Hello,

We build lathes and machining centres and need a servo motor for the main spindle, about 400 a year. It should be a mid-priced industrial product.

It must give 38 kW at 1,500 rpm: 240 N m continuously from standstill up to there, and 360 N m briefly. It must also run up to 6,000 rpm. Our 400 V inverter supplies 80 A, 120 A peak. There is no cooling water, but air is free behind the motor and a fused 3 x 400 V auxiliary supply is at hand. The shaft end must carry 3 kN radially at its middle. Under that load the bearings must last 20,000 hours at 1,500 rpm.

The motor is held by feet and flange together. The flange pattern is FF350 (spigot 300 mm, four 18 mm holes on 350 mm), with the axis 160 mm above the bed. M12 foot bolts stand 254 mm apart across the motor, the first pair 108 mm behind the flange face and the second 338 mm further back. The front pair is reached from the side and goes in from above. The rear pair can only come up from below. The shaft end is 55 x 110 mm with a 16 mm key and an M20 centre thread. Our spindle carries half of a size 55 jaw coupling, 120 mm across; please fit the other half and the insert.

Room: 1,100 mm overall length with the shaft, 175 mm above the axis, 175 mm to the left seen from the shaft, and 280 mm to the right. Our cables arrive on the right, from behind: three 16 mm² cores and earth through an M40 entry, and a 12-pole M16 feedback plug. The inverter reads sine and cosine at 1 V peak to peak, 256 periods a turn, from a 5 V supply, and a winding temperature sensor. Our hoist allows 270 kg.

Coolant and chips fly about, so the motor must be IP65. Only what stands in the cooling air is exempt.

Regards

---

## What the spindle asks of the shaft

240 N m × 157 rad/s is 37.7 kW, so the rated point is consistent. The mechanical parts are sized for 360 N m and for 3 kN at the middle of the shaft end, 55 mm ahead of the flange face.

The bearings' centres lie 32.5 and 561.5 mm behind that face. The front one carries 3 × (529 + 87.5) / 529 = 3.5 kN, or about 3.9 kN with its share of the rotor. The rear one gets 0.5 kN from the same load.

## Full torque at standstill, without water

| Question | Chosen | Weighed against it | Why that loses |
|---|---|---|---|
| Rotor | squirrel cage | magnets | 330 V at 1,500 rpm becomes 1,320 V at 6,000 rpm if the inverter trips |
| Air | blower with its own motor | fan on the shaft | gives no air at standstill |
| Blower's place | in line, behind | on top | the duct reaches 154 mm above the axis, which leaves 21 mm |
| Body | finned aluminium extrusion | iron casting | the same section weighs 45 kg, not 17: 268 kg in all, and iron conducts about a quarter as well |
| Flange | 314 mm square | 400 mm round | would reach 40 mm below the soles |

## Torque from a 350 mm stack

The rotor is 159 mm across and runs in a 160 mm bore. The rated torque asks a gap shear of 240 / (2π × 0.08² × 0.35) = 17 kPa, which suits forced air. Four poles need about 50 Hz at base speed.

Forty turns a phase put 3 × 40 × 2 / 48 = 5 conductors in each slot. At 80 A and 7 A/mm² each needs 11.4 mm² of copper, 57 mm² of a slot of about 140 mm². The rotor bars are skewed by one stator slot.

Both stacks are 1.0 mm phosphated DC01. That halves the number of sheets against 0.5 mm, but eddy loss grows with the square of the gauge, and electrical steel would lose less. The A380 cage fills the long bars well but conducts less than half as well as pure aluminium, so slip and rotor heat rise. These are my main savings, and the heat run must justify them.

## Steel that comes loose in aluminium

The stack goes in 0.08 mm tight. With both parts 84 K warmer, the housing grows 250 × 11×10⁻⁶ × 84 = 0.23 mm more than the steel, and the grip is gone. Five M8 set screws in a notch therefore carry the torque: 360 / 0.124 = 2.9 kN on five projected areas of 8 × 2.6 mm is 28 MPa on average. The round screws first touch the notch's flat wall along a line, so they will dent it a little. A sixth screw stands behind the stack. Heat-conducting paste must fill the gap; it isn't in the model yet.

The stack can then shift by 0.075 mm, 15% of the air gap. That stays open: at 0.8 T the magnetic pull may reach 0.8² × π × 0.16 × 0.35 × 0.15 / (4 × 4π×10⁻⁷) = 3.4 kN, less what the cage damps. Half falls on the front bearing, which can spare 0.9 kN. The pull must be worked out before release, the fit tightened if need be, and noise checked when hot.

## Bearings that let the housing grow

The front bearing, 65 x 120 x 23, locates the shaft between a cap and a clamp plate. The rear one, 50 x 110 x 27, slides against a 500 N wave spring, since the housing outgrows the shaft by 512 × 11×10⁻⁶ × 84 = 0.47 mm at 84 K. An O-ring keeps its outer ring from turning.

With a rating of about 58 kN, the front bearing lasts (58 / 3.9)³ × 10⁶ / (60 × 1,500) = 36,500 hours, without magnetic pull.

At the keyed section of the 55 mm shaft end, bending and torsion together come to about 22 MPa. Tripled for the notches of keyway and steps, that is 66 MPa, against a fatigue limit of about 250 MPa for C45. The key takes 360 / 0.0275 = 13.1 kN on 47 × 4 mm, 70 MPa, where C45 yields at about 300. The coupling half has four jaws and a polyurethane spider.

## Air from the rear to the flange

At 90% efficiency 4.2 kW must leave. A 15 K rise in the air needs 4,200 / (1.2 × 1,005 × 15) = 0.23 m³/s. At 130 Pa that is 30 W of air power, against 0.3 N m × 283 rad/s = 85 W at the fan shaft. Neither the 90% nor the 130 Pa is shown yet: the losses with this steel and cage, and the air's pressure drop against the fan's curve, must be worked out. The grille's 187 cm² of slots alone mean 12 m/s, or 90 Pa of velocity pressure.

A bought external-rotor motor carries five blades, 246 mm across. A ring cast on the grille runs 2 to 3 mm outside their tips and keeps air from turning back. Air enters at the grille, follows the fins inside a 308 mm octagonal duct and leaves behind the flange. The winding stays sealed.

## Feet, flange and bed

The flange ends 157 mm from the axis, 3 mm above the soles. Extruded feet would run the whole length and have to be milled away between the bolts, so four iron ones are screwed on from below. The front pair has a pocket that is open outward, for a bolt from above. The rear pair is closed outside and threaded M12.

## Signals and leads

A 256-tooth wheel on the shaft's rear face is read across a 0.2 mm gap. A small board turns the head's signals into 1 V pairs.

Three leads pass from the rear coil end through the housing wall to M8 studs. The encoder lead and the two thermistor wires use the same opening and end at the feedback socket. The blower has its own plug on the shroud.

## How 400 a year are made

| Pieces | Material | Process, and what it asks |
|---|---|---|
| Housing, three seam rails | 6063-T6 | extruded: constant section, then bored or milled |
| Laminations, 350 of each kind | DC01 | stamped: slots and bore in one stroke |
| Rotor cage | A380 | die-cast through the stack |
| Flange shield, rear shield, feet | cast iron | sand-cast with draft, machined at the joints |
| Terminal box, encoder cover, grille | A356 | sand-cast, milled; the cover also turned |
| Shaft, coupling hub, cap, clamp plate, encoder wheel | C45 | turned; seats ground, jaws milled, teeth hobbed |
| Tie rods | C45 | bright bar, threaded |
| Ducts, shroud, box rail, lids | 5052-H32 | laser-cut, folded where needed |
| Blower pot | 6061-T6 | turned and milled |
| Fan hub and blades | S235 | turned, laser-cut, welded |
| Terminal board | phenolic laminate | milled |
| Encoder board | FR4 | etched and placed |
| Entry bushes | brass | turned |
| Gaskets | FKM, foam | cut from sheet; washers set the squeeze |

Bearings, seals, winding wire, sensor head, spider, blower motor, connectors and screws are bought.

## Building it, and getting back in

1. Push the wound stator into the warm housing, set its screws and fit the feet.
2. Build shaft, core, bearings, front shield and cap as one group. Press the hub on now, with the shaft's rear shoulder on a ring anvil, so that no bearing takes the force.
3. Guide the group into the bore. Add the tie rods, rear shield and encoder.
4. Fit rails, ducts, terminal box and blower. The spider goes in last.

Eight screws and a plug free the blower, and the encoder lies behind it. The front seal is harder to reach. The hub must be warmed before it is pulled by its two M8 threads: cold, it may hold harder than the 2 × 36.6 mm² × 580 MPa = 42 kN that two such screws bear. The cap's screws also hold the clamp plate inside, so long studs must take their place one by one before the cap slides off. The hub goes back warmed by 80 K, which opens its bore by 55 × 11.5×10⁻⁶ × 80 = 0.05 mm. Pressing it on cold in the machine would load the bearings.

## Verdict on each target

| Target | Verdict |
|---|---|
| 38 kW, 240 N m continuous from standstill | sized for it; losses and air flow to be worked out, heat run to be tested |
| 360 N m peak | shaft and key met; the hold of both stacks when hot and the torque at 120 A to be tested |
| 6,000 rpm | to be tested: balance, grease and a seal lip at 19 m/s |
| 3 kN radial | met, about 66 MPa of 250 in the shaft with notches and peak torque |
| 20,000 h at 1,500 rpm | 36,500 h for fatigue without magnetic pull, so open until that is worked out; grease life to be tested |
| Length 1,100 mm | met, 959 mm |
| 175 mm above and left | met, 157 mm both |
| 280 mm right | met, 246 mm over the lid |
| 270 kg | met by estimate, 240 kg; to be weighed. Nothing on the motor takes a hook, and a sling round the sheet ducts could slip: before release it needs removable lifting eyes at both ends, worked out for the full weight, which may cost an opening in the duct |
| Flange, feet, shaft end | sizes met, as given; the lower two flange holes need studs and nuts, as the front feet leave only 38 mm behind the flange, too little to put in an M16 bolt |
| Coupling | fitted; please confirm that the spindle's end stands back inside its own hub: our shaft reaches that hub's face, 28 mm ahead of ours |
| Cable entries and signals | entries and signal connections met; signal quality to be tested. With your lug on top of ours, a stud ends only 0.2 mm above its nut, so the power connection is to be tested too. That is less than one thread, and a nut that loosens at 80 A can start a fire: before release the studs must be M8 x 35, and the 5 mm this leaves below the lid checked for the inverter's voltage peaks. The blower's plug, drawn pointing down, stands in the power cable's straight path and must be turned to the rear |
| IP65 | every joint of the closed body has a seal; to be tested |
| Mid price | not costed; quotes at 400 a year are needed before release |

The model doesn't have these changes yet: it still lacks the lifting eyes and the heat-conducting paste, has the shorter studs, and shows the blower's plug pointing down.

design.py (build123d, millimetres) builds the pieces and their assembly, and ends with product, the parts list, where each made piece names the folder of its shop programs. Its other words: bodies: what moves as one, the first standing still; joins: how the copies of a body hold; joints: a tree, each at 0 in the pose drawn; flexible: thin and springy; cables: drawn only; order: each copy with the way it comes from, and how far; show: about six seconds of the product at work; stands: false if it is held, hung or bolted down; mounted: what a wall, door or bench holds; part_of: the larger machine; in_place: wound, tied or threaded where it sits; yearly: how many are made in a year; spec: the ratings, loads, sizes and flows of such a product; drives: what moves each axis; tools: tool points with their payload. Part 1 of 2:

FILE: design.py
"""Main spindle servo motor, frame 160: four-pole squirrel cage, 38 kW at 1500 rpm, feet and flange, own blower."""
import math

from build123d import *


# Round and long pieces are built along Z, as seen from the blower: Y up, the terminal box toward -X.
# Names that end in _AT are distances behind the flange face. Profiles are (radius, z) or (radius, z, fillet).
SHAFT_HEIGHT = 160
LEAD_IN, DRAFT, LEAST_DRAFT = 0.5, 1.5, 1.1
PITCH = {3: 0.5, 4: 0.7, 5: 0.8, 6: 1.0, 8: 1.25, 10: 1.5, 12: 1.5, 16: 1.5, 20: 2.5, 40: 1.5}
TAP_DRILL = {3: 2.5, 4: 3.3, 5: 4.2, 6: 5.0, 8: 6.8, 10: 8.5, 12: 10.5, 16: 14.5, 20: 17.5, 40: 38.5}
CLEARANCE = {3: 3.4, 4: 4.5, 5: 5.5, 6: 6.6, 8: 9.0, 10: 11.0}
SUNK_HEAD = {4: 8.96, 5: 11.2}  # ISO 10642

# Active parts: 240 N m is a shear of 17 kPa at 0.8 T in the gap, with 7 A/mm2 in the winding and 4 in the bars
STATOR_D, STATOR_BORE, AIR_GAP, ROTOR_BORE = 250, 160, 0.5, 75
STATOR_SHRINK, ROTOR_SHRINK = 0.08, 0.07
STACK_AT, STACK_L = 108, 350
LAMINATION_T = 1.0
LAMINATIONS = round(STACK_L / LAMINATION_T)
STATOR_SLOTS, ROTOR_SLOTS = 48, 38
SKEW = 360 / STATOR_SLOTS
STATOR_SLOT = [(79, 1.5), (81, 1.5), (82, 2.6), (102, 3.9), (103, 2.9)]  # (radius, half width): parallel teeth
ROTOR_SLOT = [(57, 0.8), (58, 1.7), (76.5, 3.2), (77.9, 1.2)]
COIL_SIDE = [(82.2, 2.4), (101.9, 3.7)]  # wires, aramid liner and wedge as one bar
COIL_END = [(86, 42), (83, 10), (86, 6), (104, 6), (109, 12), (113, 42), (107, 50), (93, 50)]
# A balancing groove keeps the end rings' walls even
END_RING = [(44, 0), (79, 0), (78.4, 26), (74, 26), (73.3, 6), (72.5, 5.2), (50.5, 5.2), (49.7, 6), (49, 26), (44.6, 26)]
STATOR_NOTCH_W, STATOR_NOTCH_DEPTH = 8.2, 3
THERMISTOR_R, THERMISTOR_SIZE = 100, (12, 5, 3)

# Housing: an extruded tube with fins. Its own z starts at its front face, and so does that of rails and ducts
HOUSING_AT, HOUSING_L = 48, 512
TUBE_D, TUBE_BORE = 266, 246
FIN_TIP_D, FIN_FLATS = 299, 290  # within the lathe's swing, so the duct rails are screwed on
FIN_STEP, FIN_ROOT_T, FIN_TIP_T, SHORT_FIN_D = 4.5, 4.6, 3.4, 290
RIB_W = 16
SEAT_D, SEAT_DEPTH, SHIELD_SPIGOT_L, SEAT_PLAY = 252, 14, 12, 0.12
O_CORD, O_GROOVE_W, O_GROOVE_DEPTH, O_GROOVE_Z = 3, 4, 2.35, 6
DOWEL_D, DOWEL_L, DOWEL_R, DOWEL_DEPTH = 5, 16, 137, 9
TIE_R, TIE_D, TIE_L, TIE_GRIP, TIE_THREAD_L = 139.5, 10, 560, 18, 24
STATOR_LOCKS = (110, 170, 230, 290, 350)  # set screws in the stack's notch: 28 MPa at peak torque
STATOR_STOP_R, STATOR_STOP_Z = 118, STACK_AT + STACK_L + 4 - HOUSING_AT  # one more stands behind the stack
BOX_PAD_X, BOX_PAD_W, BOX_FLAT_W, BOX_FLAT_Z, BOX_FLAT_R = 138, 56, 66, 380, 9
REAR_AT = HOUSING_AT + HOUSING_L

# Flange shield: IEC 60072 FF350
FLANGE_W, FLANGE_T, FLANGE_CORNER_D, FLANGE_CORNER_R = 314, 20, 392, 14
FLANGE_PCD, FLANGE_HOLE_D, FLANGE_SPOT_D, FLANGE_SPOT_DEPTH = 350, 18, 34, 1.5
SPIGOT_D, SPIGOT_H = 300, 5
NECK_D, TIE_BOSS_D = 294, 24
CAP_D, CAP_AT, CAP_T, CAP_RECESS_D = 158, 2, 11, 158.1
CAP_GROOVE_Z, CAP_LEAD_IN, CAP_SEAL_RING = 6.5, 1.5, (6.2, 9.9, 1)  # an O-ring seals its rim, copper rings its screws
CAP_SCREW_R, CAP_SCREWS, CAP_SCREW_START, CAP_COUNTERBORE = 69, 3, 30, (11, 7.5)
FRONT_HUB_END = 47
FLANGE_DISH = [(0, 3), (137, 3, 4), (141, -9), (0, -9)]
FLANGE_HOLLOW = [(0, 50), (84, 50), (89, 17, 6), (114, 17, 6), (117, 64), (0, 64)]

# Bearings (bore, outside, width, ball) and what holds them
FRONT_BEARING, FRONT_BEARING_AT = (65, 120, 23, 16), 21
REAR_BEARING, REAR_BEARING_AT = (50, 110, 27, 19), 548
BEARING_TIGHT = 0.01  # k5
FRONT_CLIP, REAR_CLIP = (62, 73, 2.5), (47, 57, 2)  # DIN 471: groove, outside, thickness
CLIP_PLAY = 0.15
SEAL = (62, 80, 8)  # DIN 3760
CLAMP_D, CLAMP_T, CLAMP_BORE, NOSE_BORE = 156, 12, 76, 108
END_PLAY = 0.15  # cap and plate close on the shield; the wave spring holds the front outer ring against the cap
WAVE_SPRING = (97, 109, 5)
CREEP_GROOVE_D = 115  # its O-ring lets the rear outer ring slide, but not turn

# Shaft: IEC 60072 end 55 m6 x 110, centre thread DIN 332 M20, key DIN 6885
SHAFT_END_D, SHAFT_END_L, SHAFT_END_TIGHT = 55, 110, 0.02
CENTRE_THREAD, CENTRE_THREAD_L, CENTRE_CONE_D = 20, 42, 28
KEY_W, KEY_H, KEY_L, KEY_AT, KEY_SEAT, KEY_WAY = 16, 10, 63, -43, 6, 4.3
FRONT_SHOULDER_D, COLLAR_D, COLLAR_L, SHANK_D, REAR_SHOULDER_D, REAR_SHOULDER_L = 74, 83, 12, 72, 63, 18
TAIL_D, TAIL_AT, PILOT_D, PILOT_L = 48, 582, 20, 7

# Jaw coupling, size 55
ROTOR_TURN = -75
HUB_D, HUB_NECK_D, HUB_NECK_L, HUB_L = 120, 86, 63, 82
JAWS, JAW_L, JAW_BORE, RUN_OUT = 4, 25, 72, 20
HUB_SCREW_Z = -30
PULLER_R, PULLER_ANGLE, PULLER_DEPTH = 47, 135, 10
SPIDER_BORE, SPIDER_RING_D, SPIDER_T = 62, 70, 22
LOBE = [(33, 4.2), (46, 8.6), (60, 4.6)]  # (radius, half width)
NUB_D, NUB_H, NUB_R = 7, 3, 43

# Rear shield and encoder; z from the housing's rear face
REAR_D, REAR_T, EAR_D, DOWEL_LUG_D = 270, 16, 20.6, 14
DECK_D, DECK_Z, DECK_BORE, REAR_HUB_Z, REAR_FLOOR_Z = 190, 32, 54, -14, 20
REAR_HOLLOW = [(66, -18), (69, 20, 4), (83, 20, 4), (86, 0, 4), (115, 0, 4), (117, -18)]
ENCODER_LEAD_D, BLOWER_LEAD_D = 4, 5
LEAD_HOLE_D, LEAD_HOLE_R, LEAD_HOLE_ANGLE = 9, 76, 225
WHEEL_AT, WHEEL_T, WHEEL_TEETH, WHEEL_MODULE, WHEEL_SCREW_R = 596, 8, 256, 0.3, 17
WHEEL_D = WHEEL_MODULE * (WHEEL_TEETH + 2)
HEAD_SIZE, HEAD_GAP, HEAD_SCREW_SPAN = (36, 16, 14), 0.2, 26
HEAD_Y = WHEEL_D / 2 + HEAD_GAP + HEAD_SIZE[1] / 2
BOARD_SIZE, BOARD_X, BOARD_HOLE_D, BOARD_HOLE_SPAN = (36, 72, 1.6), -63, 3.2, (27, 63)
SPACER_D, SPACER_H = 6, 6
CONNECTOR_SIZE, CONNECTOR_Y = (14, 4.5, 8), 28
COVER_FLANGE_D, COVER_FLANGE_T, COVER_SEAT_L, COVER_SCREW_R = 232, 8, 18, 108
COVER_SPOT_D, COVER_H = 10, 64
COVER_OUTSIDE = [(COVER_FLANGE_D / 2 - 0.5, 9, 2), (101, 9, 3), (97, COVER_H, 12), (0, COVER_H)]
COVER_INSIDE = [(0, 58), (90.5, 58, 6), (92.5, -4), (0, -4)]
DECK_AT = REAR_AT + DECK_Z

# Feet: IEC 60072 frame 160, A = 254, C = 108. A foot's origin is its bolt hole on the sole, x outward
FOOT_X, FEET_AT, FOOT_L, FOOT_HOLE_D = 127, (108, 446), 102, 14
REAR_FOOT_THREAD = 12  # the rear feet are shut on their outer face, so they are bolted from below
FOOT_OUT, FOOT_H, TOE_H, TOE_IN = 21, 96, 32, -68
FOOT_BACK = [(-7, FOOT_H), (-17, 80), (-17, 62), (-47, TOE_H)]
FOOT_POCKET_L, FOOT_POCKET = 82, [(22, 13.5), (-24, 15, 5), (-24, 46, 5), (-9, 61, 3), (22, 62)]
FOOT_TUNNEL = [(-23, 15, 4), (12, 15, 4), (12, 60, 4), (-9, 60, 4), (-23, 46, 4)]
FOOT_STOCK, TOE_STEP_X = 3, -43
FOOT_SCREW_SPAN, FOOT_SCREW_Z, TOE_SCREW_X, TOE_SCREW_Z = 56, 76, -58, 13
FOOT_PAD_X, FOOT_PAD_H, TOE_PAD_X = 135, 34, (54, 77)

# Ducts, rails and shroud
DUCT_W, DUCT_CORNER, DUCT_R, SHEET_T = 308, 46, 20, 3
DUCT_Z = (28, 529.5)
SEAM_W, BUTT_W = 20, 0.6
SEAM_SCREW_SPAN, DUCT_SCREW_Z = 40, (82, 282, 517)  # ducts, rails, shroud and grille are held by flush, painted screws
FOOT_WINDOW_X, FOOT_WINDOW_Y, FOOT_WINDOW_L = 56, -80, 106
RAIL_W, RAIL_T, RAIL_Z, RAIL_SCREW_Z = 54, 6, (28, 562), (52, 262, 488)
RAIL_RIB_W, RAIL_GROOVE_W = 3, 13
BOX_RAIL_W, BOX_RAIL_SCREW_Z, NECK_PLAY = 84, (52, 212, 364), 2
SHROUD_AT, SHROUD_L, SHROUD_SCREW_Z = 579, 253, 19
BLOWER_SOCKET_Z, BLOWER_SOCKET_HOLE_D = 59, 16.5

# Grille and blower; z from the grille's inner face
GRILLE_AT, GRILLE_T, GRILLE_GAP, LUG_PLAY = 818, 6, 1, 0.05
SLOT_R, SLOT_STEP, SLOTS, SLOT_W, SLOT_DRAFT, SPOKE_W = 49, 11.3, 7, 5.8, 6, 14
LUG_W, LUG_T, LUG_H, LUG_SCREW_SPAN, LUG_SCREW_Z = 36, 14, 14, 18, -7
GRILLE_BOSS_D, GRILLE_BOSS_H, GRILLE_BORE, BLOWER_SCREW_R = 84, 1, 30, 29
GLAND_ANGLE, GRILLE_LEAD_R = 76, 139
FAN_RING = [(124.5, 0), (131, 0), (129.8, -60), (125.7, -60)]  # it keeps the air from turning back round the blade tips
POT_D, POT_H, POT_WALL, POT_FLOOR, POT_FLAT, POT_BLANK_ANGLE = 80, 20, 7, 3, 38.5, 112
POT_SCREW_R, POT_SCREW_ANGLES, POT_BOSS_D, POT_GLAND_Z, POT_LID_T = 29, (0, 180, 270), 15, 11, 3
# Flat gaskets are drawn as cut; a washer in each screw hole sets the squeeze, 20% in rubber and 33% in foam
NECK_GASKET_T, LID_GASKET_T, POT_GASKET_T = 2, 1.5, 1.2
BLOWER_D, BLOWER_L, BLOWER_FLANGE_D, BLOWER_FLANGE_T = 92, 60, 76, 11
FAN_AT, FAN_D, FAN_TURN, BLADES, BLADE_T, BLADE_PITCH = 768, 246, 152, 5, 1.5, 24
BLADE_ROOT_W, BLADE_TIP_W, BLADE_CORNER_R = 40, 96, 8
FAN_HUB_D, FAN_HUB_L, FAN_HUB_TIGHT = 98, 34, 0.06
BLOWER_AT = GRILLE_AT - GRILLE_BOSS_H
POT_AT = GRILLE_AT + GRILLE_T + GRILLE_BOSS_H

# Terminal box: z outward from the face of its neck, x toward the blower, y up
BOX_AT, BOX_W, BOX_R, BOX_EDGE_R = 483, 196, 12, 10
BOX_UNDER_Z, BOX_FLOOR_Z, BOX_RIM_Z, BOX_WALL, BOX_ENTRY_WALL = 30, 36, 100, 6, 12
BOX_NECK_X, BOX_NECK, BOX_OPENING, BOX_SCREW_SPAN, BOX_SCREW_Z = 10, (114, 56, 8), (68, 26, 9), (94, 38), 34
LID_T, LID_SCREW_SPAN, LID_BOSS_W = 5, 174, 20
ENTRY_Y, ENTRY_Z, ENTRY_FACE_X, ENTRY_SPOT_D = 45, 68, 96, 57
BUSH_D, BUSH_L, BUSH_TIGHT, BUSH_FLANGE_D, BUSH_FLANGE_T = 47, 10, 0.09, 56, 4  # the seat is knurled, and set in sealant
FEEDBACK_THREAD, POWER_THREAD = 16, 40  # EN 60423
TERMINAL_X, TERMINAL_Z, TERMINAL_SIZE, TERMINAL_SCREW_SPAN, BOX_BOSS_D = -66, 52, (36, 136, 16), 120, 20
STUD_STEP, STUD_POCKET, BARRIER = 36, (20, 13.2, 9), (4, 12)
EARTH_XY = (30, -68)
LUG_PALM_T, LUG_REACH, LUG_BARREL_D = 3, 34, 9

NUTS = {8: (13, 6.8), 10: (16, 8.4)}  # ISO 4032: across flats, height
WASHERS = {4: (4.3, 9, 0.8), 5: (5.3, 10, 1), 6: (6.4, 12, 1.6), 8: (8.4, 16, 1.6), 10: (10.5, 20, 2)}  # ISO 7089
NECK_GAP, LID_GAP, POT_GAP, WASHER_PLAY = WASHERS[6][2], WASHERS[5][2], WASHERS[4][2], 0.4
CAP_HEADS = {3: (5.5, 2.5), 4: (7, 3), 5: (8.5, 4), 6: (10, 5), 8: (13, 6)}  # ISO 4762: head, key
UP, DOWN = (Align.CENTER, Align.CENTER, Align.MIN), (Align.CENTER, Align.CENTER, Align.MAX)


# ---------------------------------------------------------------- patterns and sketches

def polar(radius, angle):
    return radius * math.cos(math.radians(angle)), radius * math.sin(math.radians(angle))


def bolt_circle(radius, count, start=0):
    return [polar(radius, start + k * 360 / count) for k in range(count)]


def corners(span, centre=(0, 0)):
    return [(centre[0] + i * span[0] / 2, centre[1] + j * span[1] / 2) for i, j in ((-1, -1), (1, -1), (1, 1), (-1, 1))]


def facing(point, out):
    """A place on a face, with its z pointing out of the metal."""
    return Plane(origin=point, z_dir=out).location


def on_face(points, z, out=1):
    return [facing((x, y, z), (0, 0, out)) for x, y in points]


def on_side(angle, distance, stations, span=0):
    """Places on the flat that looks toward angle: one row along z, or two rows a span apart."""
    across = (-span / 2, span / 2) if span else (0,)
    return [Rot(0, 0, angle) * facing((distance, y, z), (1, 0, 0)) for z in stations for y in across]


PLAIN_SIDE, TOP, BOX_SIDE, BOTTOM = SIDES = (0, 90, 180, 270)
SEAM_SIDES = (PLAIN_SIDE, TOP, BOTTOM)
FACET = (DUCT_W - DUCT_CORNER) / math.sqrt(2)
TIES = bolt_circle(TIE_R, 4, 45)
FLANGE_HOLES = bolt_circle(FLANGE_PCD / 2, 4, 45)
CAP_HOLES = bolt_circle(CAP_SCREW_R, CAP_SCREWS, CAP_SCREW_START)
DOWEL = [(0, DOWEL_R)]
HOUSING_DOWELS = on_face(DOWEL, 0, -1) + on_face(DOWEL, HOUSING_L)
PULLER_HOLES = bolt_circle(PULLER_R, 2, PULLER_ANGLE)
WHEEL_HOLES = bolt_circle(WHEEL_SCREW_R, 3)
COVER_HOLES = bolt_circle(COVER_SCREW_R, 4)
HEAD_HOLES = [(side * HEAD_SCREW_SPAN / 2, HEAD_Y) for side in (-1, 1)]
BOARD_HOLES = corners(BOARD_HOLE_SPAN, (BOARD_X, 0))
LEAD_HOLE = polar(LEAD_HOLE_R, LEAD_HOLE_ANGLE)
BLOWER_HOLES = bolt_circle(BLOWER_SCREW_R, 4, 45)
GRILLE_LEAD_HOLE = polar(GRILLE_LEAD_R, GLAND_ANGLE)
POT_HOLES = [polar(POT_SCREW_R, angle) for angle in POT_SCREW_ANGLES]
BOX_HOLES = corners(BOX_SCREW_SPAN, (BOX_NECK_X, 0))
LID_HOLES = corners((LID_SCREW_SPAN, LID_SCREW_SPAN))
TERMINAL_HOLES = [(TERMINAL_X, side * TERMINAL_SCREW_SPAN / 2) for side in (-1, 1)]
STUDS = [(0, k * STUD_STEP) for k in (-1, 0, 1)]
FOOT_SCREWS = [(0, side * FOOT_SCREW_SPAN / 2) for side in (-1, 1)]
TOE_SCREW = [(TOE_SCREW_X, 0)]
NECK_Z = BOX_AT + BOX_NECK_X - HOUSING_AT
FEET_Z = [at - HOUSING_AT for at in FEET_AT]

# Tapped holes of the housing: (places, thread, depth)
RAIL_TAPS = ([p for side in SEAM_SIDES for p in on_side(side, FIN_FLATS / 2, RAIL_SCREW_Z)]
             + on_side(BOX_SIDE, FIN_FLATS / 2, BOX_RAIL_SCREW_Z), 5, 12)
FOOT_TAPS = (on_side(BOTTOM, SHAFT_HEIGHT - FOOT_H, [z + y for z in FEET_Z for _, y in FOOT_SCREWS], 2 * FOOT_X), 8, 18)
TOE_TAPS = (on_side(BOTTOM, SHAFT_HEIGHT - TOE_H, FEET_Z, 2 * (FOOT_X + TOE_SCREW_X)), 8, 13)
BOX_TAPS = (on_side(BOX_SIDE, BOX_PAD_X, [NECK_Z + side * BOX_SCREW_SPAN[0] / 2 for side in (-1, 1)], BOX_SCREW_SPAN[1]), 6, 18)
LOCK_TAPS = (on_side(TOP, FIN_FLATS / 2, (*STATOR_LOCKS, STATOR_STOP_Z)), 8, 24)
# Depths of the other blind threads
TIE_TAP, COVER_TAP, DECK_TAP, WHEEL_TAP, LUG_TAP, POT_TAP, LID_TAP, BOSS_TAP = 21, 9.5, 7.2, 14, 7, 10, 14, 14


def drill_depth(size, thread_depth):
    return thread_depth + 2.5 * PITCH[size]


def tap(places, size, depth):
    """Blind threads in the piece that is being built."""
    with Locations(*places):
        Cylinder(size / 2, depth, align=DOWN, mode=Mode.SUBTRACT)
        Cylinder(TAP_DRILL[size] / 2, drill_depth(size, depth), align=DOWN, mode=Mode.SUBTRACT)


def drill(places, diameter, depth):
    with Locations(*places):
        Cylinder(diameter / 2, depth, align=DOWN, mode=Mode.SUBTRACT)


def countersink(places, size, depth):
    drill(places, CLEARANCE[size], depth)
    with Locations(*places):
        Cone(size / 2, SUNK_HEAD[size] / 2, (SUNK_HEAD[size] - size) / 2, align=DOWN, mode=Mode.SUBTRACT)


def profile(points, plane=Plane.XZ):
    """A closed outline; a third number rounds that corner."""
    with BuildSketch(plane) as sketch:
        with BuildLine():
            Polyline(*[p[:2] for p in points], close=True)
        make_face()
        for x, y, radius in (p for p in points if len(p) == 3):
            fillet(sketch.vertices().sort_by_distance((x, y, 0))[0], radius)
    return sketch.sketch


def band(bore, outside, z0, z1):
    return profile([(bore / 2, z0), (outside / 2, z0), (outside / 2, z1), (bore / 2, z1)])


def both_sides(half):
    return [(x, -y) for x, y in half] + half[::-1]


def chamfered_bore(bore, z0, z1, lead=LEAD_IN):
    return [(bore / 2 + lead, z1), (bore / 2, z1 - lead), (bore / 2, z0 + lead), (bore / 2 + lead, z0)]


def o_groove(diameter, z):
    return band(diameter - 2 * O_GROOVE_DEPTH, diameter + 1, z - O_GROOVE_W / 2, z + O_GROOVE_W / 2)


def duct_outline(inset=0.0):
    """The octagon of ducts and shroud, an inset inside their outer face."""
    with BuildSketch() as sketch:
        Rectangle(DUCT_W - 2 * inset, DUCT_W - 2 * inset)
        Rectangle(2 * (FACET - inset), 2 * (FACET - inset), rotation=45, mode=Mode.INTERSECT)
        fillet(sketch.vertices(), DUCT_R - inset)
    return sketch.sketch


# ---------------------------------------------------------------- stator and rotor

def make_stator_lamination():
    with BuildPart() as part:
        with BuildSketch():
            Circle((STATOR_D + STATOR_SHRINK) / 2)
            Circle(STATOR_BORE / 2, mode=Mode.SUBTRACT)
            with PolarLocations(0, STATOR_SLOTS):
                Polygon(*both_sides(STATOR_SLOT), align=None, mode=Mode.SUBTRACT)
            with Locations((0, STATOR_D / 2)):
                Rectangle(STATOR_NOTCH_W, 2 * STATOR_NOTCH_DEPTH, mode=Mode.SUBTRACT)
        extrude(amount=LAMINATION_T)
    return part.part


def make_rotor_lamination():
    with BuildPart() as part:
        with BuildSketch():
            Circle(STATOR_BORE / 2 - AIR_GAP)
            Circle(ROTOR_BORE / 2, mode=Mode.SUBTRACT)
            with PolarLocations(0, ROTOR_SLOTS):
                Polygon(*both_sides(ROTOR_SLOT), align=None, mode=Mode.SUBTRACT)
        extrude(amount=LAMINATION_T)
    return part.part


def rotor_bar():
    """One bar of the cage, skewed by a stator slot."""
    section = profile(both_sides(ROTOR_SLOT), Plane.XY).face()
    return Solid.extrude_linear_with_rotation(section, (0, 0, 0), (0, 0, STACK_L), SKEW)


def make_rotor_cage():
    bar = rotor_bar()
    with BuildPart() as part:
        revolve(profile(END_RING, Plane.XZ.shift_origin((0, 0, STACK_L))), Axis.Z)
        mirror(about=Plane.XY.offset(STACK_L / 2))
        with PolarLocations(0, ROTOR_SLOTS):
            add(bar)
    return part.part


def make_winding():
    overhang = COIL_END[4][1]
    with BuildPart() as part:
        revolve(profile(COIL_END, Plane.XZ.shift_origin((0, 0, STACK_L))), Axis.Z)
        mirror(about=Plane.XY.offset(STACK_L / 2))
        with BuildSketch(Plane.XY.offset(-overhang)):
            with PolarLocations(0, STATOR_SLOTS):
                Polygon(*both_sides(COIL_SIDE), align=None)
        extrude(amount=STACK_L + 2 * overhang)
    return part.part


def shaft_side(steps, way):
    """The outline from one end up to the collar: (diameter, z at which it starts), each step with a lead-in."""
    points = []
    for diameter, z in steps:
        if points:
            points.append((points[-1][0], z))
        lead = 1 if not points or diameter / 2 - points[-1][0] > 2 else LEAD_IN
        points += [(diameter / 2 - lead, z), (diameter / 2, z + way * lead)]
    return points


SHAFT_FRONT = shaft_side([(SHAFT_END_D + SHAFT_END_TIGHT, -SHAFT_END_L), (SEAL[0], 0),
                          (FRONT_BEARING[0] + BEARING_TIGHT, CAP_AT + CAP_T + LEAD_IN),
                          (FRONT_SHOULDER_D, FRONT_BEARING_AT + FRONT_BEARING[2]), (COLLAR_D, STACK_AT - COLLAR_L)], 1)
SHAFT_REAR = shaft_side([(PILOT_D - 0.02, WHEEL_AT + PILOT_L), (TAIL_D, WHEEL_AT), (REAR_BEARING[0] + BEARING_TIGHT, TAIL_AT),
                         (REAR_SHOULDER_D, REAR_BEARING_AT), (SHANK_D, REAR_BEARING_AT - REAR_SHOULDER_L),
                         (ROTOR_BORE + ROTOR_SHRINK, STACK_AT + STACK_L + 4), (COLLAR_D, STACK_AT)], -1)
CLIP_GROOVES = [(FRONT_CLIP[0], FRONT_BEARING_AT - FRONT_CLIP[2] - CLIP_PLAY, FRONT_BEARING_AT),
                (REAR_CLIP[0], REAR_BEARING_AT + REAR_BEARING[2], REAR_BEARING_AT + REAR_BEARING[2] + REAR_CLIP[2] + CLIP_PLAY)]


def make_shaft():
    with BuildPart() as part:
        revolve(profile([(0, -SHAFT_END_L), *SHAFT_FRONT, *SHAFT_REAR[::-1], (0, WHEEL_AT + PILOT_L)]), Axis.Z)
        for diameter, z0, z1 in CLIP_GROOVES:
            revolve(band(diameter, COLLAR_D, z0, z1), Axis.Z, mode=Mode.SUBTRACT)
        with BuildSketch(Plane.YZ.offset(SHAFT_END_D / 2 - KEY_SEAT)):
            with Locations((0, KEY_AT)):
                SlotOverall(KEY_L, KEY_W, rotation=90)
        extrude(amount=KEY_H, mode=Mode.SUBTRACT)
        tap(on_face([(0, 0)], -SHAFT_END_L, -1), CENTRE_THREAD, CENTRE_THREAD_L)
        with Locations((0, 0, -SHAFT_END_L)):
            Cone(CENTRE_CONE_D / 2, 0, CENTRE_CONE_D / 2 / math.tan(math.radians(30)), align=UP, mode=Mode.SUBTRACT)
        tap(on_face(WHEEL_HOLES, WHEEL_AT), 5, WHEEL_TAP)
    return part.part


# ---------------------------------------------------------------- housing, shields and feet

def fins():
    """(angle, tip diameter) of each fin. None stands on a rib, beside a tie rod, or where a foot reaches up."""
    found = []
    for k in range(round(360 / FIN_STEP)):
        angle = (k + 0.5) * FIN_STEP
        off_diagonal = abs(angle % 90 - 45)
        below = -math.degrees(math.asin(math.sin(math.radians(angle))))
        if FIN_STEP < off_diagonal < 45 - FIN_STEP and not 22 < below < 45 and not 58 < below < 68:
            found.append((angle, SHORT_FIN_D if 45 < below < 58 else FIN_TIP_D))
    return found


def housing_section(stock=0.0):
    """The extruded section; stock is what the foot pads have on them before milling."""
    with BuildSketch() as sketch:
        Circle(TUBE_D / 2)
        for angle, tip in fins():
            Polygon(*both_sides([(TUBE_D / 2 - 1, FIN_ROOT_T / 2), (tip / 2 - 0.8, FIN_TIP_T / 2), (tip / 2, FIN_TIP_T / 2 - 0.8)]),
                    align=None, rotation=angle)
        Rectangle(FIN_FLATS, RIB_W)
        Rectangle(RIB_W, FIN_FLATS)
        Rectangle(BOX_PAD_X + 1, BOX_PAD_W, align=(Align.MAX, Align.CENTER))
        with Locations((0, FOOT_H - SHAFT_HEIGHT - stock)):
            Rectangle(2 * FOOT_PAD_X, FOOT_PAD_H + stock, align=(Align.CENTER, Align.MIN))
        with Locations(*[(side * sum(TOE_PAD_X) / 2, TOE_H - SHAFT_HEIGHT - stock) for side in (-1, 1)]):
            Rectangle(TOE_PAD_X[1] - TOE_PAD_X[0], TOE_H, align=(Align.CENTER, Align.MIN))
        Rectangle(FIN_FLATS, FIN_FLATS, mode=Mode.INTERSECT)
        Circle(TUBE_BORE / 2, mode=Mode.SUBTRACT)
    return sketch.sketch


STACK_Z = STACK_AT - HOUSING_AT
HOUSING_FRONT_BORE = [(SEAT_D / 2 + 1, 0), (SEAT_D / 2, 2), (SEAT_D / 2, SEAT_DEPTH)]
HOUSING_REAR_BORE = [(SEAT_D / 2 + 1, HOUSING_L), (SEAT_D / 2, HOUSING_L - 2), (SEAT_D / 2, STACK_Z + STACK_L + 6),
                     (STATOR_D / 2, STACK_Z + STACK_L + 2), (STATOR_D / 2, STACK_Z)]


def make_housing():
    with BuildPart() as part:
        extrude(housing_section(), HOUSING_L)
        for bore in (HOUSING_FRONT_BORE, HOUSING_REAR_BORE):
            revolve(profile([(0, bore[0][1]), *bore, (0, bore[-1][1])]), Axis.Z, mode=Mode.SUBTRACT)
        with BuildSketch(Plane.YZ.offset(-BOX_PAD_X)):
            with Locations((0, BOX_FLAT_Z)):
                RectangleRounded(BOX_FLAT_W, HOUSING_L, BOX_FLAT_R, align=(Align.CENTER, Align.MIN))
        extrude(amount=-RIB_W, mode=Mode.SUBTRACT)
        with BuildSketch(Plane.YZ.offset(-BOX_PAD_X)):
            with Locations((0, NECK_Z)):
                RectangleRounded(*BOX_OPENING, rotation=90)
        extrude(amount=2 * RIB_W, mode=Mode.SUBTRACT)
        for holes in (RAIL_TAPS, FOOT_TAPS, TOE_TAPS, BOX_TAPS, LOCK_TAPS):
            tap(*holes)
        drill(HOUSING_DOWELS, DOWEL_D, DOWEL_DEPTH)
        with Locations(*HOUSING_DOWELS), Locations((0, 0, -DOWEL_DEPTH)):
            Cone(0, DOWEL_D / 2, 0.3 * DOWEL_D, align=DOWN, mode=Mode.SUBTRACT)
    return part.part


def flange_outline():
    with BuildSketch() as sketch:
        Rectangle(FLANGE_W, FLANGE_W)
        Circle(FLANGE_CORNER_D / 2, mode=Mode.INTERSECT)
        fillet(sketch.vertices(), FLANGE_CORNER_R)
    return sketch.sketch


SHIELD_SPIGOT_R = (SEAT_D - SEAT_PLAY) / 2


def make_flange_shield():
    end, recess, dish = HOUSING_AT + SHIELD_SPIGOT_L, CAP_AT + CAP_T, FLANGE_DISH[0][1]
    with BuildPart() as part:
        extrude(flange_outline(), FLANGE_T, taper=DRAFT)
        with BuildSketch(Plane.XY.offset(FLANGE_T)):
            Circle(NECK_D / 2)
        extrude(amount=HOUSING_AT - FLANGE_T, taper=DRAFT)
        with BuildSketch(Plane.XY.offset(FLANGE_T)):
            with Locations(*TIES):
                Circle(TIE_BOSS_D / 2)
        extrude(amount=HOUSING_AT - FLANGE_T, taper=DRAFT)
        revolve(profile([(0, -SPIGOT_H), (SPIGOT_D / 2 - 1, -SPIGOT_H), (SPIGOT_D / 2, 1 - SPIGOT_H), (SPIGOT_D / 2, 0),
                         (SHIELD_SPIGOT_R, 0), (SHIELD_SPIGOT_R, end - 1), (SHIELD_SPIGOT_R - 1, end), (0, end)]), Axis.Z)
        revolve(profile(FLANGE_DISH), Axis.Z, mode=Mode.SUBTRACT)
        revolve(profile(FLANGE_HOLLOW), Axis.Z, mode=Mode.SUBTRACT)
        revolve(profile([(0, dish), (CAP_RECESS_D / 2 + CAP_LEAD_IN, dish), (CAP_RECESS_D / 2, dish + CAP_LEAD_IN), (CAP_RECESS_D / 2, recess),
                         *chamfered_bore(FRONT_BEARING[1], recess, FRONT_HUB_END, 1)[::-1],
                         (FLANGE_HOLLOW[2][0], FRONT_HUB_END), (FLANGE_HOLLOW[2][0], end), (0, end)]), Axis.Z, mode=Mode.SUBTRACT)
        revolve(o_groove(SEAT_D, HOUSING_AT + O_GROOVE_Z), Axis.Z, mode=Mode.SUBTRACT)
        drill(on_face(FLANGE_HOLES, FLANGE_T), FLANGE_HOLE_D, FLANGE_T)
        drill(on_face(FLANGE_HOLES, FLANGE_T), FLANGE_SPOT_D, FLANGE_SPOT_DEPTH)
        drill(on_face(CAP_HOLES, FRONT_HUB_END), CLEARANCE[6], FRONT_HUB_END)
        drill(on_face(DOWEL, HOUSING_AT), DOWEL_D + 0.2, DOWEL_DEPTH)
        tap(on_face(TIES, HOUSING_AT), TIE_D, TIE_TAP)
    return part.part


NOSE_R = FRONT_BEARING[1] / 2 - 0.05
CAP_L = FRONT_BEARING_AT - CAP_AT
CAP_OUTSIDE = [(NOSE_R - LEAD_IN, CAP_L), (NOSE_R, CAP_L - LEAD_IN), (NOSE_R, CAP_T), (CAP_D / 2, CAP_T), (CAP_D / 2, 1), (CAP_D / 2 - 1, 0)]
CAP_INSIDE = [(NOSE_BORE / 2, CAP_L), (NOSE_BORE / 2, CAP_T), (SEAL[1] / 2 + LEAD_IN, CAP_T), (SEAL[1] / 2, CAP_T - 1),
              (SEAL[1] / 2, CAP_T - SEAL[2]), (SEAL[0] / 2 + 1, CAP_T - SEAL[2]), (SEAL[0] / 2 + 1, 0)]


def make_bearing_cap():
    with BuildPart() as part:
        revolve(profile(CAP_OUTSIDE + CAP_INSIDE[::-1]), Axis.Z)
        revolve(o_groove(CAP_RECESS_D, CAP_GROOVE_Z), Axis.Z, mode=Mode.SUBTRACT)
        drill(on_face(CAP_HOLES, 0, -1), CLEARANCE[6], CAP_T)
        drill(on_face(CAP_HOLES, 0, -1), *CAP_COUNTERBORE)
    return part.part


CLAMP_NOSE_Z = FRONT_BEARING_AT + FRONT_BEARING[2] + END_PLAY - FRONT_HUB_END
CLAMP_OUTSIDE = [(NOSE_R - LEAD_IN, CLAMP_NOSE_Z), (NOSE_R, CLAMP_NOSE_Z + LEAD_IN), (NOSE_R, 0), (CLAMP_D / 2, 0),
                 (CLAMP_D / 2, CLAMP_T - 1), (CLAMP_D / 2 - 1, CLAMP_T)]
CLAMP_INSIDE = [(NOSE_BORE / 2, CLAMP_NOSE_Z), (NOSE_BORE / 2, 0), (CLAMP_BORE / 2, 0), (CLAMP_BORE / 2, CLAMP_T)]


def make_clamp_plate():
    with BuildPart() as part:
        revolve(profile(CLAMP_OUTSIDE + CLAMP_INSIDE[::-1]), Axis.Z)
        drill(on_face(CAP_HOLES, CLAMP_T), 6, CLAMP_T)
    return part.part


DECK_R = (DECK_D - 0.1) / 2
REAR_SPIGOT = [(SHIELD_SPIGOT_R - 1, -SHIELD_SPIGOT_L), (SHIELD_SPIGOT_R, 1 - SHIELD_SPIGOT_L), (SHIELD_SPIGOT_R, 0)]
REAR_DECK = [(DECK_R - 1, DECK_Z), (DECK_R, DECK_Z - 1), (DECK_R, REAR_T)]
REAR_BORE = [(REAR_BEARING[1] / 2 + 1, REAR_HUB_Z), (REAR_BEARING[1] / 2 + 0.01, REAR_HUB_Z + 1),  # H6: the outer ring slides
             (REAR_BEARING[1] / 2 + 0.01, REAR_FLOOR_Z), (DECK_BORE / 2, REAR_FLOOR_Z), (DECK_BORE / 2, DECK_Z)]


def rear_outline():
    with BuildSketch() as sketch:
        Circle(REAR_D / 2)
        with PolarLocations(TIE_R - EAR_D / 2, 4, 45):
            SlotCenterToCenter(EAR_D, EAR_D)
        with Locations((0, DOWEL_R - DOWEL_LUG_D / 2)):
            SlotCenterToCenter(DOWEL_LUG_D, DOWEL_LUG_D, rotation=90)
        offset(amount=3)
        offset(amount=-3)
    return sketch.sketch


def make_rear_shield():
    hub_r = REAR_HOLLOW[1][0]
    with BuildPart() as part:
        extrude(rear_outline(), REAR_T, taper=DRAFT)
        revolve(profile([(0, REAR_HUB_Z), (hub_r, REAR_HUB_Z), (hub_r, -SHIELD_SPIGOT_L), *REAR_SPIGOT,
                         *REAR_DECK[::-1], (0, DECK_Z)]), Axis.Z)
        revolve(profile(REAR_HOLLOW), Axis.Z, mode=Mode.SUBTRACT)
        revolve(profile([(0, REAR_HUB_Z), *REAR_BORE, (0, DECK_Z)]), Axis.Z, mode=Mode.SUBTRACT)
        revolve(o_groove(SEAT_D, -O_GROOVE_Z), Axis.Z, mode=Mode.SUBTRACT)
        revolve(o_groove(DECK_D, DECK_Z - O_GROOVE_Z), Axis.Z, mode=Mode.SUBTRACT)
        revolve(band(REAR_BEARING[1], CREEP_GROOVE_D, -O_GROOVE_W / 2, O_GROOVE_W / 2), Axis.Z, mode=Mode.SUBTRACT)
        drill(on_face(TIES, REAR_T), CLEARANCE[TIE_D], REAR_T)
        drill(on_face(DOWEL, REAR_T), DOWEL_D + 0.2, REAR_T)
        drill(on_face([LEAD_HOLE], DECK_Z), LEAD_HOLE_D, DECK_Z)
        tap(on_face(COVER_HOLES, REAR_T), 5, COVER_TAP)
        tap(on_face(HEAD_HOLES, DECK_Z), 4, DECK_TAP)
        tap(on_face(BOARD_HOLES, DECK_Z), 3, DECK_TAP)
    return part.part


def make_tie_rod():
    with BuildPart() as part:
        Cylinder(TIE_D / 2, TIE_L, align=UP)
        chamfer(part.edges().filter_by(GeomType.CIRCLE), LEAD_IN)
    return part.part


def drafted_plan(length, draft):
    """A foot seen from above: it narrows inward from its outer face."""
    narrow = length / 2 - (FOOT_OUT - TOE_IN + 1) * math.tan(math.radians(draft))
    return profile(both_sides([(TOE_IN, narrow), (FOOT_OUT + 1, length / 2)]), Plane.XY)


def foot_pocket():
    with BuildPart() as pocket:
        extrude(profile(FOOT_POCKET), FOOT_L, both=True)
        extrude(drafted_plan(FOOT_POCKET_L, 2), FOOT_H, both=True, mode=Mode.INTERSECT)
        ends = pocket.faces().sort_by(Axis.Y)
        fillet([e for e in ends[0].edges() + ends[-1].edges() if e.center().X < FOOT_OUT], 2.5)
    return pocket.part


def foot_section(stock, lean=0.0):
    """A foot seen from the front. The casting has stock on sole, top and toe, which leans by so much a millimetre for draft."""
    (top_x, _), *back, (toe_x, _) = FOOT_BACK
    extra = lambda x: stock + lean * (x - TOE_IN)
    return profile([(TOE_IN, -extra(TOE_IN)), (FOOT_OUT, -extra(FOOT_OUT)), (FOOT_OUT, FOOT_H + extra(FOOT_OUT)), (top_x, FOOT_H + extra(top_x)),
                    *back, (toe_x + extra(toe_x), TOE_H + extra(toe_x)), (TOE_IN, TOE_H + extra(TOE_IN))])


def front_foot_body():
    with BuildPart() as body:
        extrude(foot_section(FOOT_STOCK - 1, 0.02), FOOT_L, both=True)
        extrude(drafted_plan(FOOT_L, DRAFT), 2 * FOOT_H, both=True, mode=Mode.INTERSECT)
    return body.part


def rear_foot_casting():
    """Its outer face is shut; a tunnel lightens it and takes the bolt's tip."""
    with BuildPart() as casting:
        extrude(foot_section(FOOT_STOCK), FOOT_L / 2, taper=LEAST_DRAFT)
        extrude(profile(FOOT_TUNNEL), FOOT_L / 2, taper=-DRAFT, mode=Mode.SUBTRACT)
        mirror(about=Plane.XZ)
    return casting.part


def machined_foot(casting, bolt_hole):
    with BuildPart() as part:
        add(casting)
        Box(2 * FOOT_L, 2 * FOOT_L, FOOT_H, align=UP, mode=Mode.INTERSECT)
        with Locations((TOE_STEP_X, 0, TOE_H)):
            Box(FOOT_L, 2 * FOOT_L, FOOT_H, align=(Align.MAX, Align.CENTER, Align.MIN), mode=Mode.SUBTRACT)
        drill(on_face([(0, 0)], 0, -1), bolt_hole, TOE_H)
        drill(on_face(FOOT_SCREWS, 0, -1), FOOT_HOLE_D, FOOT_SCREW_Z)
        drill(on_face(TOE_SCREW, 0, -1), FOOT_HOLE_D, TOE_SCREW_Z)
        drill(on_face(FOOT_SCREWS + TOE_SCREW, 0, -1), CLEARANCE[8], FOOT_H)
    return part.part


def make_front_foot():
    return machined_foot(front_foot_body() - foot_pocket(), FOOT_HOLE_D)


def make_rear_foot():
    return machined_foot(rear_foot_casting(), REAR_FOOT_THREAD)


# ---------------------------------------------------------------- coupling

def lobes():
    """The eight crowned lobes of the spider."""
    root, crown, tip = LOBE
    with BuildSketch() as lobe:
        with BuildLine():
            ThreePointArc(root, crown, tip)
            mirror(about=Plane.XZ)
            for radius, half in (root, tip):
                Line((radius, -half), (radius, half))
        make_face()
    with BuildSketch() as star:
        with PolarLocations(0, 2 * JAWS, 90 / JAWS):
            add(lobe.sketch)
    return star.sketch


def jaw_gap():
    """The room between two jaws, for two lobes and a jaw of the other hub."""
    root, crown, tip = [Vector(radius, half).rotate(Axis.Z, 90 / JAWS) for radius, half in LOBE]
    run_out = tip + Vector(RUN_OUT, 0)
    with BuildSketch() as gap:
        with BuildLine():
            Line((0, 0), root)
            ThreePointArc(root, crown, tip)
            Polyline(tip, run_out, (run_out.X, 0))
            mirror(about=Plane.XZ)
        make_face()
    return gap.sketch


HUB_OUTSIDE = [(HUB_NECK_D / 2 - 1, 0), (HUB_NECK_D / 2, -1), (HUB_NECK_D / 2, -HUB_NECK_L),
               (HUB_D / 2 - 2, -HUB_NECK_L), (HUB_D / 2, -HUB_NECK_L - 2)]
JAW_TIPS = [(HUB_D / 2, 1 - HUB_L - JAW_L), (HUB_D / 2 - 1, -HUB_L - JAW_L), (JAW_BORE / 2, -HUB_L - JAW_L), (JAW_BORE / 2, -HUB_L)]


def make_coupling_hub():
    gap = jaw_gap()
    with BuildPart() as part:
        revolve(profile([*HUB_OUTSIDE, *JAW_TIPS, *chamfered_bore(SHAFT_END_D, -HUB_L, 0, 1)[::-1]]), Axis.Z)
        with BuildSketch(Plane.XY.offset(-HUB_L)):
            with PolarLocations(0, JAWS, 180 / JAWS):
                add(gap)
        extrude(amount=JAW_L, dir=(0, 0, -1), mode=Mode.SUBTRACT)
        Box(SHAFT_END_D / 2 + KEY_WAY, KEY_W, HUB_L, align=(Align.MIN, Align.CENTER, Align.MAX), mode=Mode.SUBTRACT)
        drill(on_side(0, HUB_NECK_D / 2, [HUB_SCREW_Z]), 10, HUB_NECK_D / 2)
        tap(on_face(PULLER_HOLES, -HUB_L, -1), 8, PULLER_DEPTH)
    return part.part


def make_spider():
    star = lobes()
    with BuildPart() as part:
        with BuildSketch():
            add(star)
            Circle(SPIDER_RING_D / 2)
            Circle(SPIDER_BORE / 2, mode=Mode.SUBTRACT)
        extrude(amount=SPIDER_T)
        tips = [e for e in part.edges().filter_by(Plane.XY).filter_by(GeomType.LINE) if e.length > LOBE[2][1]]
        chamfer(tips, 1.5)
        with Locations(*on_face(bolt_circle(NUB_R, JAWS, -90 / JAWS), 0, -1), *on_face(bolt_circle(NUB_R, JAWS, 90 / JAWS), SPIDER_T)):
            Cone(NUB_D / 2, NUB_D / 2 - 0.5, NUB_H, align=UP)
    return part.part


# ---------------------------------------------------------------- encoder

def make_encoder_wheel():
    pitch_r, step, flank = WHEEL_MODULE * WHEEL_TEETH / 2, 360 / WHEEL_TEETH, math.tan(math.radians(20))
    tooth = [(pitch_r + rise * WHEEL_MODULE, step * (0.25 - rise * flank / math.pi)) for rise in (-1.25, 1)]
    with BuildPart() as part:
        with BuildSketch():
            Polygon(*[polar(r, k * step + a) for k in range(WHEEL_TEETH) for r, a in both_sides(tooth)], align=None)
        extrude(amount=WHEEL_T)
        revolve(profile([(0, WHEEL_T), *chamfered_bore(PILOT_D, 0, WHEEL_T), (0, 0)]), Axis.Z, mode=Mode.SUBTRACT)
        drill(on_face(WHEEL_HOLES, WHEEL_T), CLEARANCE[5], WHEEL_T)
    return part.part


def make_sensor_head():
    with BuildPart() as part:
        Box(*HEAD_SIZE, align=UP)
        chamfer(part.edges().filter_by(Axis.Z), 2)
        drill(on_face([(x, 0) for x, _ in HEAD_HOLES], HEAD_SIZE[2]), CLEARANCE[4], HEAD_SIZE[2])
    return part.part


def make_encoder_board():
    with BuildPart() as part:
        Box(*BOARD_SIZE, align=UP)
        drill(on_face(corners(BOARD_HOLE_SPAN), BOARD_SIZE[2]), BOARD_HOLE_D, BOARD_SIZE[2])
    return part.part


def make_block(size):
    with BuildPart() as part:
        Box(*size, align=UP)
        chamfer(part.edges().group_by(Axis.Z)[-1], LEAD_IN)
    return part.part


COVER_BORE = [(DECK_D / 2 + 1, 0), (DECK_D / 2, 2), (DECK_D / 2, COVER_SEAT_L)]


def make_encoder_cover():
    with BuildPart() as part:
        revolve(profile([(0, 0), (COVER_FLANGE_D / 2, 0), *COVER_OUTSIDE]), Axis.Z)
        revolve(profile(COVER_INSIDE), Axis.Z, mode=Mode.SUBTRACT)
        revolve(profile([(0, 0), *COVER_BORE, (0, COVER_SEAT_L)]), Axis.Z, mode=Mode.SUBTRACT)
        drill(on_face(COVER_HOLES, COVER_FLANGE_T), CLEARANCE[5], COVER_FLANGE_T)
        drill(on_face(COVER_HOLES, COVER_H), COVER_SPOT_D, COVER_H - COVER_FLANGE_T)
    return part.part


# ---------------------------------------------------------------- ducts and shroud

RAIL_TAP_Z = (*DUCT_SCREW_Z, SHROUD_AT + SHROUD_SCREW_Z - HOUSING_AT)
BOX_RAIL_TAP_Z = (*DUCT_SCREW_Z[:2], RAIL_TAP_Z[-1])  # no screw lies under the terminal box
DUCT_SCREWS = [p for side in SIDES for p in on_side(side, DUCT_W / 2, DUCT_SCREW_Z[:2] if side == BOX_SIDE else DUCT_SCREW_Z, SEAM_SCREW_SPAN)]
SHROUD_SCREWS = [p for side in SIDES for p in on_side(side, DUCT_W / 2, [SHROUD_SCREW_Z], SEAM_SCREW_SPAN)]
GRILLE_SCREWS = [p for side in SIDES for p in on_side(side + 45, FACET, [GRILLE_AT + LUG_SCREW_Z - SHROUD_AT], LUG_SCREW_SPAN)]
NECK_WINDOW = (BOX_NECK[1] + 2 * NECK_PLAY, BOX_NECK[0] + 2 * NECK_PLAY)


def make_seam_rail():
    """It lies on the housing at x = 0. Two ribs part the duct sheets; they end before the shroud."""
    with BuildPart() as part:
        with BuildSketch(Plane.XY.offset(RAIL_Z[0])):
            Rectangle(RAIL_T, RAIL_W, align=(Align.MIN, Align.CENTER))
        extrude(amount=RAIL_Z[1] - RAIL_Z[0])
        with BuildSketch(Plane.XY.offset(RAIL_Z[0])):
            with GridLocations(0, RAIL_GROOVE_W + RAIL_RIB_W, 1, 2):
                Rectangle(RAIL_T + SHEET_T, RAIL_RIB_W, align=(Align.MIN, Align.CENTER))
        extrude(amount=DUCT_Z[1] - RAIL_Z[0])
        countersink(on_side(0, RAIL_T, RAIL_SCREW_Z), 5, RAIL_T)
        drill(on_side(0, RAIL_T, RAIL_TAP_Z, SEAM_SCREW_SPAN), 4, RAIL_T)
    return part.part


def neck_window():
    with BuildSketch(Plane.YZ) as sketch:
        with Locations((0, NECK_Z)):
            RectangleRounded(*NECK_WINDOW, 8)
    return sketch.sketch


def make_box_rail():
    with BuildPart() as part:
        with BuildSketch(Plane.YZ):
            with Locations((0, sum(RAIL_Z) / 2)):
                RectangleRounded(BOX_RAIL_W, RAIL_Z[1] - RAIL_Z[0], 4)
        extrude(amount=RAIL_T)
        extrude(neck_window(), RAIL_T, mode=Mode.SUBTRACT)
        countersink(on_side(0, RAIL_T, BOX_RAIL_SCREW_Z), 5, RAIL_T)
        drill(on_side(0, RAIL_T, BOX_RAIL_TAP_Z, SEAM_SCREW_SPAN), 4, RAIL_T)
    return part.part


def duct_edges(side):
    """How far a duct sheet's long edges lie from the upright and the level middle plane."""
    return SEAM_W / 2, (SEAM_W if side > 0 else BUTT_W) / 2


def in_quarter(places, side, level=0):
    return [p for p in places if p.position.X * side > 0 and p.position.Y * level >= 0]


def make_duct(side, level):
    """A quarter of the duct. side: 1 plain, -1 under the box; level: 1 upper, -1 lower."""
    x, y = duct_edges(side)
    outer, inner = duct_outline(), duct_outline(SHEET_T)
    with BuildPart() as part:
        with BuildSketch(Plane.XY.offset(DUCT_Z[0])):
            add(outer)
            add(inner, mode=Mode.SUBTRACT)
            with Locations((side * (x + DUCT_W / 2), level * (y + DUCT_W / 2))):
                Rectangle(DUCT_W, DUCT_W, mode=Mode.INTERSECT)
        extrude(amount=DUCT_Z[1] - DUCT_Z[0])
        if level < 0:
            with Locations(*[(side * (FOOT_WINDOW_X + DUCT_W / 2), FOOT_WINDOW_Y - DUCT_W / 2, z) for z in FEET_Z]):
                Box(DUCT_W, DUCT_W, FOOT_WINDOW_L, mode=Mode.SUBTRACT)
            with Locations((0, -DUCT_W / 2, FEET_Z[1])):  # a slit underneath lets each length fold by itself
                Box(DUCT_W, 4 * SHEET_T, SHEET_T, mode=Mode.SUBTRACT)
        if side < 0:
            extrude(neck_window(), -DUCT_W, mode=Mode.SUBTRACT)
        countersink(in_quarter(DUCT_SCREWS, side, level), 4, SHEET_T)
    return part.part

def make_shroud_half(side):
    outer, inner = duct_outline(), duct_outline(SHEET_T)
    with BuildPart() as part:
        with BuildSketch():
            add(outer)
            add(inner, mode=Mode.SUBTRACT)
            with Locations((side * DUCT_W / 2, 0)):
                Rectangle(DUCT_W, 2 * DUCT_W, mode=Mode.INTERSECT)
        extrude(amount=SHROUD_L)
        countersink(in_quarter(SHROUD_SCREWS + GRILLE_SCREWS, side), 4, SHEET_T)
        if side < 0:
            drill(on_side(BOX_SIDE, DUCT_W / 2, [BLOWER_SOCKET_Z]), BLOWER_SOCKET_HOLE_D, SHEET_T)
    return part.part


# ---------------------------------------------------------------- blower

GRILLE_INSET = SHEET_T + LUG_PLAY
LUG_HOLES = [p for side in SIDES for p in on_side(side + 45, FACET - GRILLE_INSET, [LUG_SCREW_Z], LUG_SCREW_SPAN)]


def grille_slots():
    """The air slots, seven in each quarter; they widen to the rear."""
    with BuildPart() as quarter:
        for radius in (SLOT_R + k * SLOT_STEP for k in range(SLOTS)):
            start = math.degrees(math.asin((SPOKE_W + SLOT_W) / 2 / radius))
            narrow, wide = SLOT_W / 2, SLOT_W / 2 + GRILLE_T * math.tan(math.radians(SLOT_DRAFT))
            section = [(radius - narrow, 0), (radius + narrow, 0), (radius + wide, GRILLE_T), (radius - wide, GRILLE_T)]
            revolve(Rot(0, 0, start) * profile(section), Axis.Z, 90 - 2 * start)
            for angle, turn in ((start, start + 180), (90 - start, 90 - start)):
                end = Pos(polar(radius, angle)) * Rot(0, 0, turn)
                revolve(end * profile([(0, 0), (narrow, 0), (wide, GRILLE_T), (0, GRILLE_T)]), Axis(end), 180)
    with BuildPart() as slots:
        with PolarLocations(0, 4):
            add(quarter.part)
    return slots.part


def grille_lugs(stock=0.0):
    with BuildSketch() as sketch:
        with PolarLocations(FACET - GRILLE_INSET - LUG_T, 4, 45):
            Rectangle(LUG_T + stock, LUG_W, align=(Align.MIN, Align.CENTER))
    return sketch.sketch


def make_grille():
    slots = grille_slots()
    with BuildPart() as part:
        extrude(grille_lugs(2), -LUG_H, taper=DRAFT)
        extrude(duct_outline(GRILLE_INSET), -LUG_H, mode=Mode.INTERSECT)
        extrude(duct_outline(SHEET_T + GRILLE_GAP), GRILLE_T, taper=2)
        with Locations((0, 0, GRILLE_T / 2)):
            Cylinder(GRILLE_BOSS_D / 2, GRILLE_T + 2 * GRILLE_BOSS_H)
        revolve(profile(FAN_RING), Axis.Z)
        add(slots, mode=Mode.SUBTRACT)
        Hole(GRILLE_BORE / 2)
        with Locations(*BLOWER_HOLES):
            Hole(CLEARANCE[4] / 2)
        with Locations(GRILLE_LEAD_HOLE):
            Hole(LEAD_HOLE_D / 2)
        tap(LUG_HOLES, 4, LUG_TAP)
    return part.part


def pot_room():
    with BuildSketch() as sketch:
        Circle(POT_D / 2 - POT_WALL)
        with Locations(*POT_HOLES):
            Circle(POT_BOSS_D / 2, mode=Mode.SUBTRACT)
        fillet([v for v in sketch.vertices() if math.hypot(v.X, v.Y) > POT_SCREW_R], 4.5)
    return sketch.sketch


def pot_outline():
    with BuildSketch() as sketch:
        Circle(POT_D / 2)
        for angle in (GLAND_ANGLE, POT_BLANK_ANGLE):
            with PolarLocations(POT_FLAT, 1, angle):
                Rectangle(POT_WALL, POT_D, align=(Align.MIN, Align.CENTER), mode=Mode.SUBTRACT)
    return sketch.sketch


def make_blower_pot():
    with BuildPart() as part:
        extrude(pot_outline(), POT_H)
        extrude(Pos(0, 0, POT_FLOOR) * pot_room(), POT_H, mode=Mode.SUBTRACT)
        drill(on_face([(0, 0)], POT_FLOOR), GRILLE_BORE, POT_FLOOR)
        drill(on_face(BLOWER_HOLES, POT_FLOOR), CLEARANCE[4], POT_FLOOR)
        drill(on_side(GLAND_ANGLE, POT_FLAT, [POT_GLAND_Z]), 12, 2 * POT_WALL)
        tap(on_face(POT_HOLES, POT_H), 4, POT_TAP)
    return part.part


def make_pot_gasket():
    with BuildPart() as part:
        extrude(pot_outline(), POT_GASKET_T)
        extrude(pot_room(), POT_GASKET_T, mode=Mode.SUBTRACT)
        with Locations(*POT_HOLES):
            Hole((WASHERS[4][1] + WASHER_PLAY) / 2)
    return part.part


def make_pot_lid():
    with BuildPart() as part:
        Cylinder(POT_D / 2, POT_LID_T, align=UP)
        countersink(on_face(POT_HOLES, POT_LID_T), 4, POT_LID_T)
    return part.part


def make_fan_hub():
    with BuildPart() as part:
        revolve(profile([(FAN_HUB_D / 2, 0), (FAN_HUB_D / 2, FAN_HUB_L), *chamfered_bore(BLOWER_D - FAN_HUB_TIGHT, 0, FAN_HUB_L)]), Axis.Z)
    return part.part


def make_fan_blade():
    """Flat, with x along the radius; its arcs meet the hub and the tip circle once it is set to its pitch."""
    lean = math.radians(BLADE_PITCH)
    root_x = math.sqrt((FAN_HUB_D / 2) ** 2 - (BLADE_ROOT_W / 2 * math.cos(lean) - BLADE_T / 2 * math.sin(lean)) ** 2)
    tip_x = math.sqrt((FAN_D / 2) ** 2 - (BLADE_TIP_W / 2 * math.cos(lean)) ** 2)
    with BuildPart() as part:
        with BuildSketch() as sketch:
            with BuildLine():
                root = ThreePointArc((root_x, -BLADE_ROOT_W / 2), (FAN_HUB_D / 2 + 0.05, 0), (root_x, BLADE_ROOT_W / 2))
                tip = ThreePointArc((tip_x, -BLADE_TIP_W / 2), (FAN_D / 2, 0), (tip_x, BLADE_TIP_W / 2))
                Line(root @ 0, tip @ 0)
                Line(root @ 1, tip @ 1)
            make_face()
            fillet(sketch.vertices().group_by(Axis.X)[-1], BLADE_CORNER_R)
        extrude(amount=BLADE_T / 2, both=True)
    return part.part


BLOWER_TUBE_D, BLOWER_TUBE_L, BLOWER_BLOCK = 68, 54, (20, 16, 23)


def make_blower_stator():
    """Its flange lies at z = 0; the pilot and the terminal block reach through the grille into the pot."""
    with BuildPart() as part:
        Cylinder(BLOWER_FLANGE_D / 2, BLOWER_FLANGE_T, align=DOWN)
        Cylinder(BLOWER_TUBE_D / 2, BLOWER_FLANGE_T + BLOWER_TUBE_L, align=DOWN)
        Cylinder((GRILLE_BORE - 0.03) / 2, POT_AT + POT_FLOOR - BLOWER_AT, align=UP)
        Box(*BLOWER_BLOCK, rotation=(0, 0, GLAND_ANGLE - 90), align=UP)
        drill(on_face(BLOWER_HOLES, 0), 4, BLOWER_FLANGE_T - 1)
    return part.part


def make_blower_rotor():
    rim, shoulder = -BLOWER_FLANGE_T - 1, FAN_AT + FAN_HUB_L / 2 - BLOWER_AT
    floor = -BLOWER_FLANGE_T - BLOWER_TUBE_L - 0.3
    with BuildPart() as part:
        revolve(profile([(0, rim - BLOWER_L), (BLOWER_D / 2, rim - BLOWER_L, 5), (BLOWER_D / 2, shoulder), (FAN_HUB_D / 2 - 1, shoulder),
                         (FAN_HUB_D / 2 - 1, rim), (BLOWER_TUBE_D / 2 + 0.3, rim), (BLOWER_TUBE_D / 2 + 0.3, floor), (0, floor)]), Axis.Z)
    return part.part
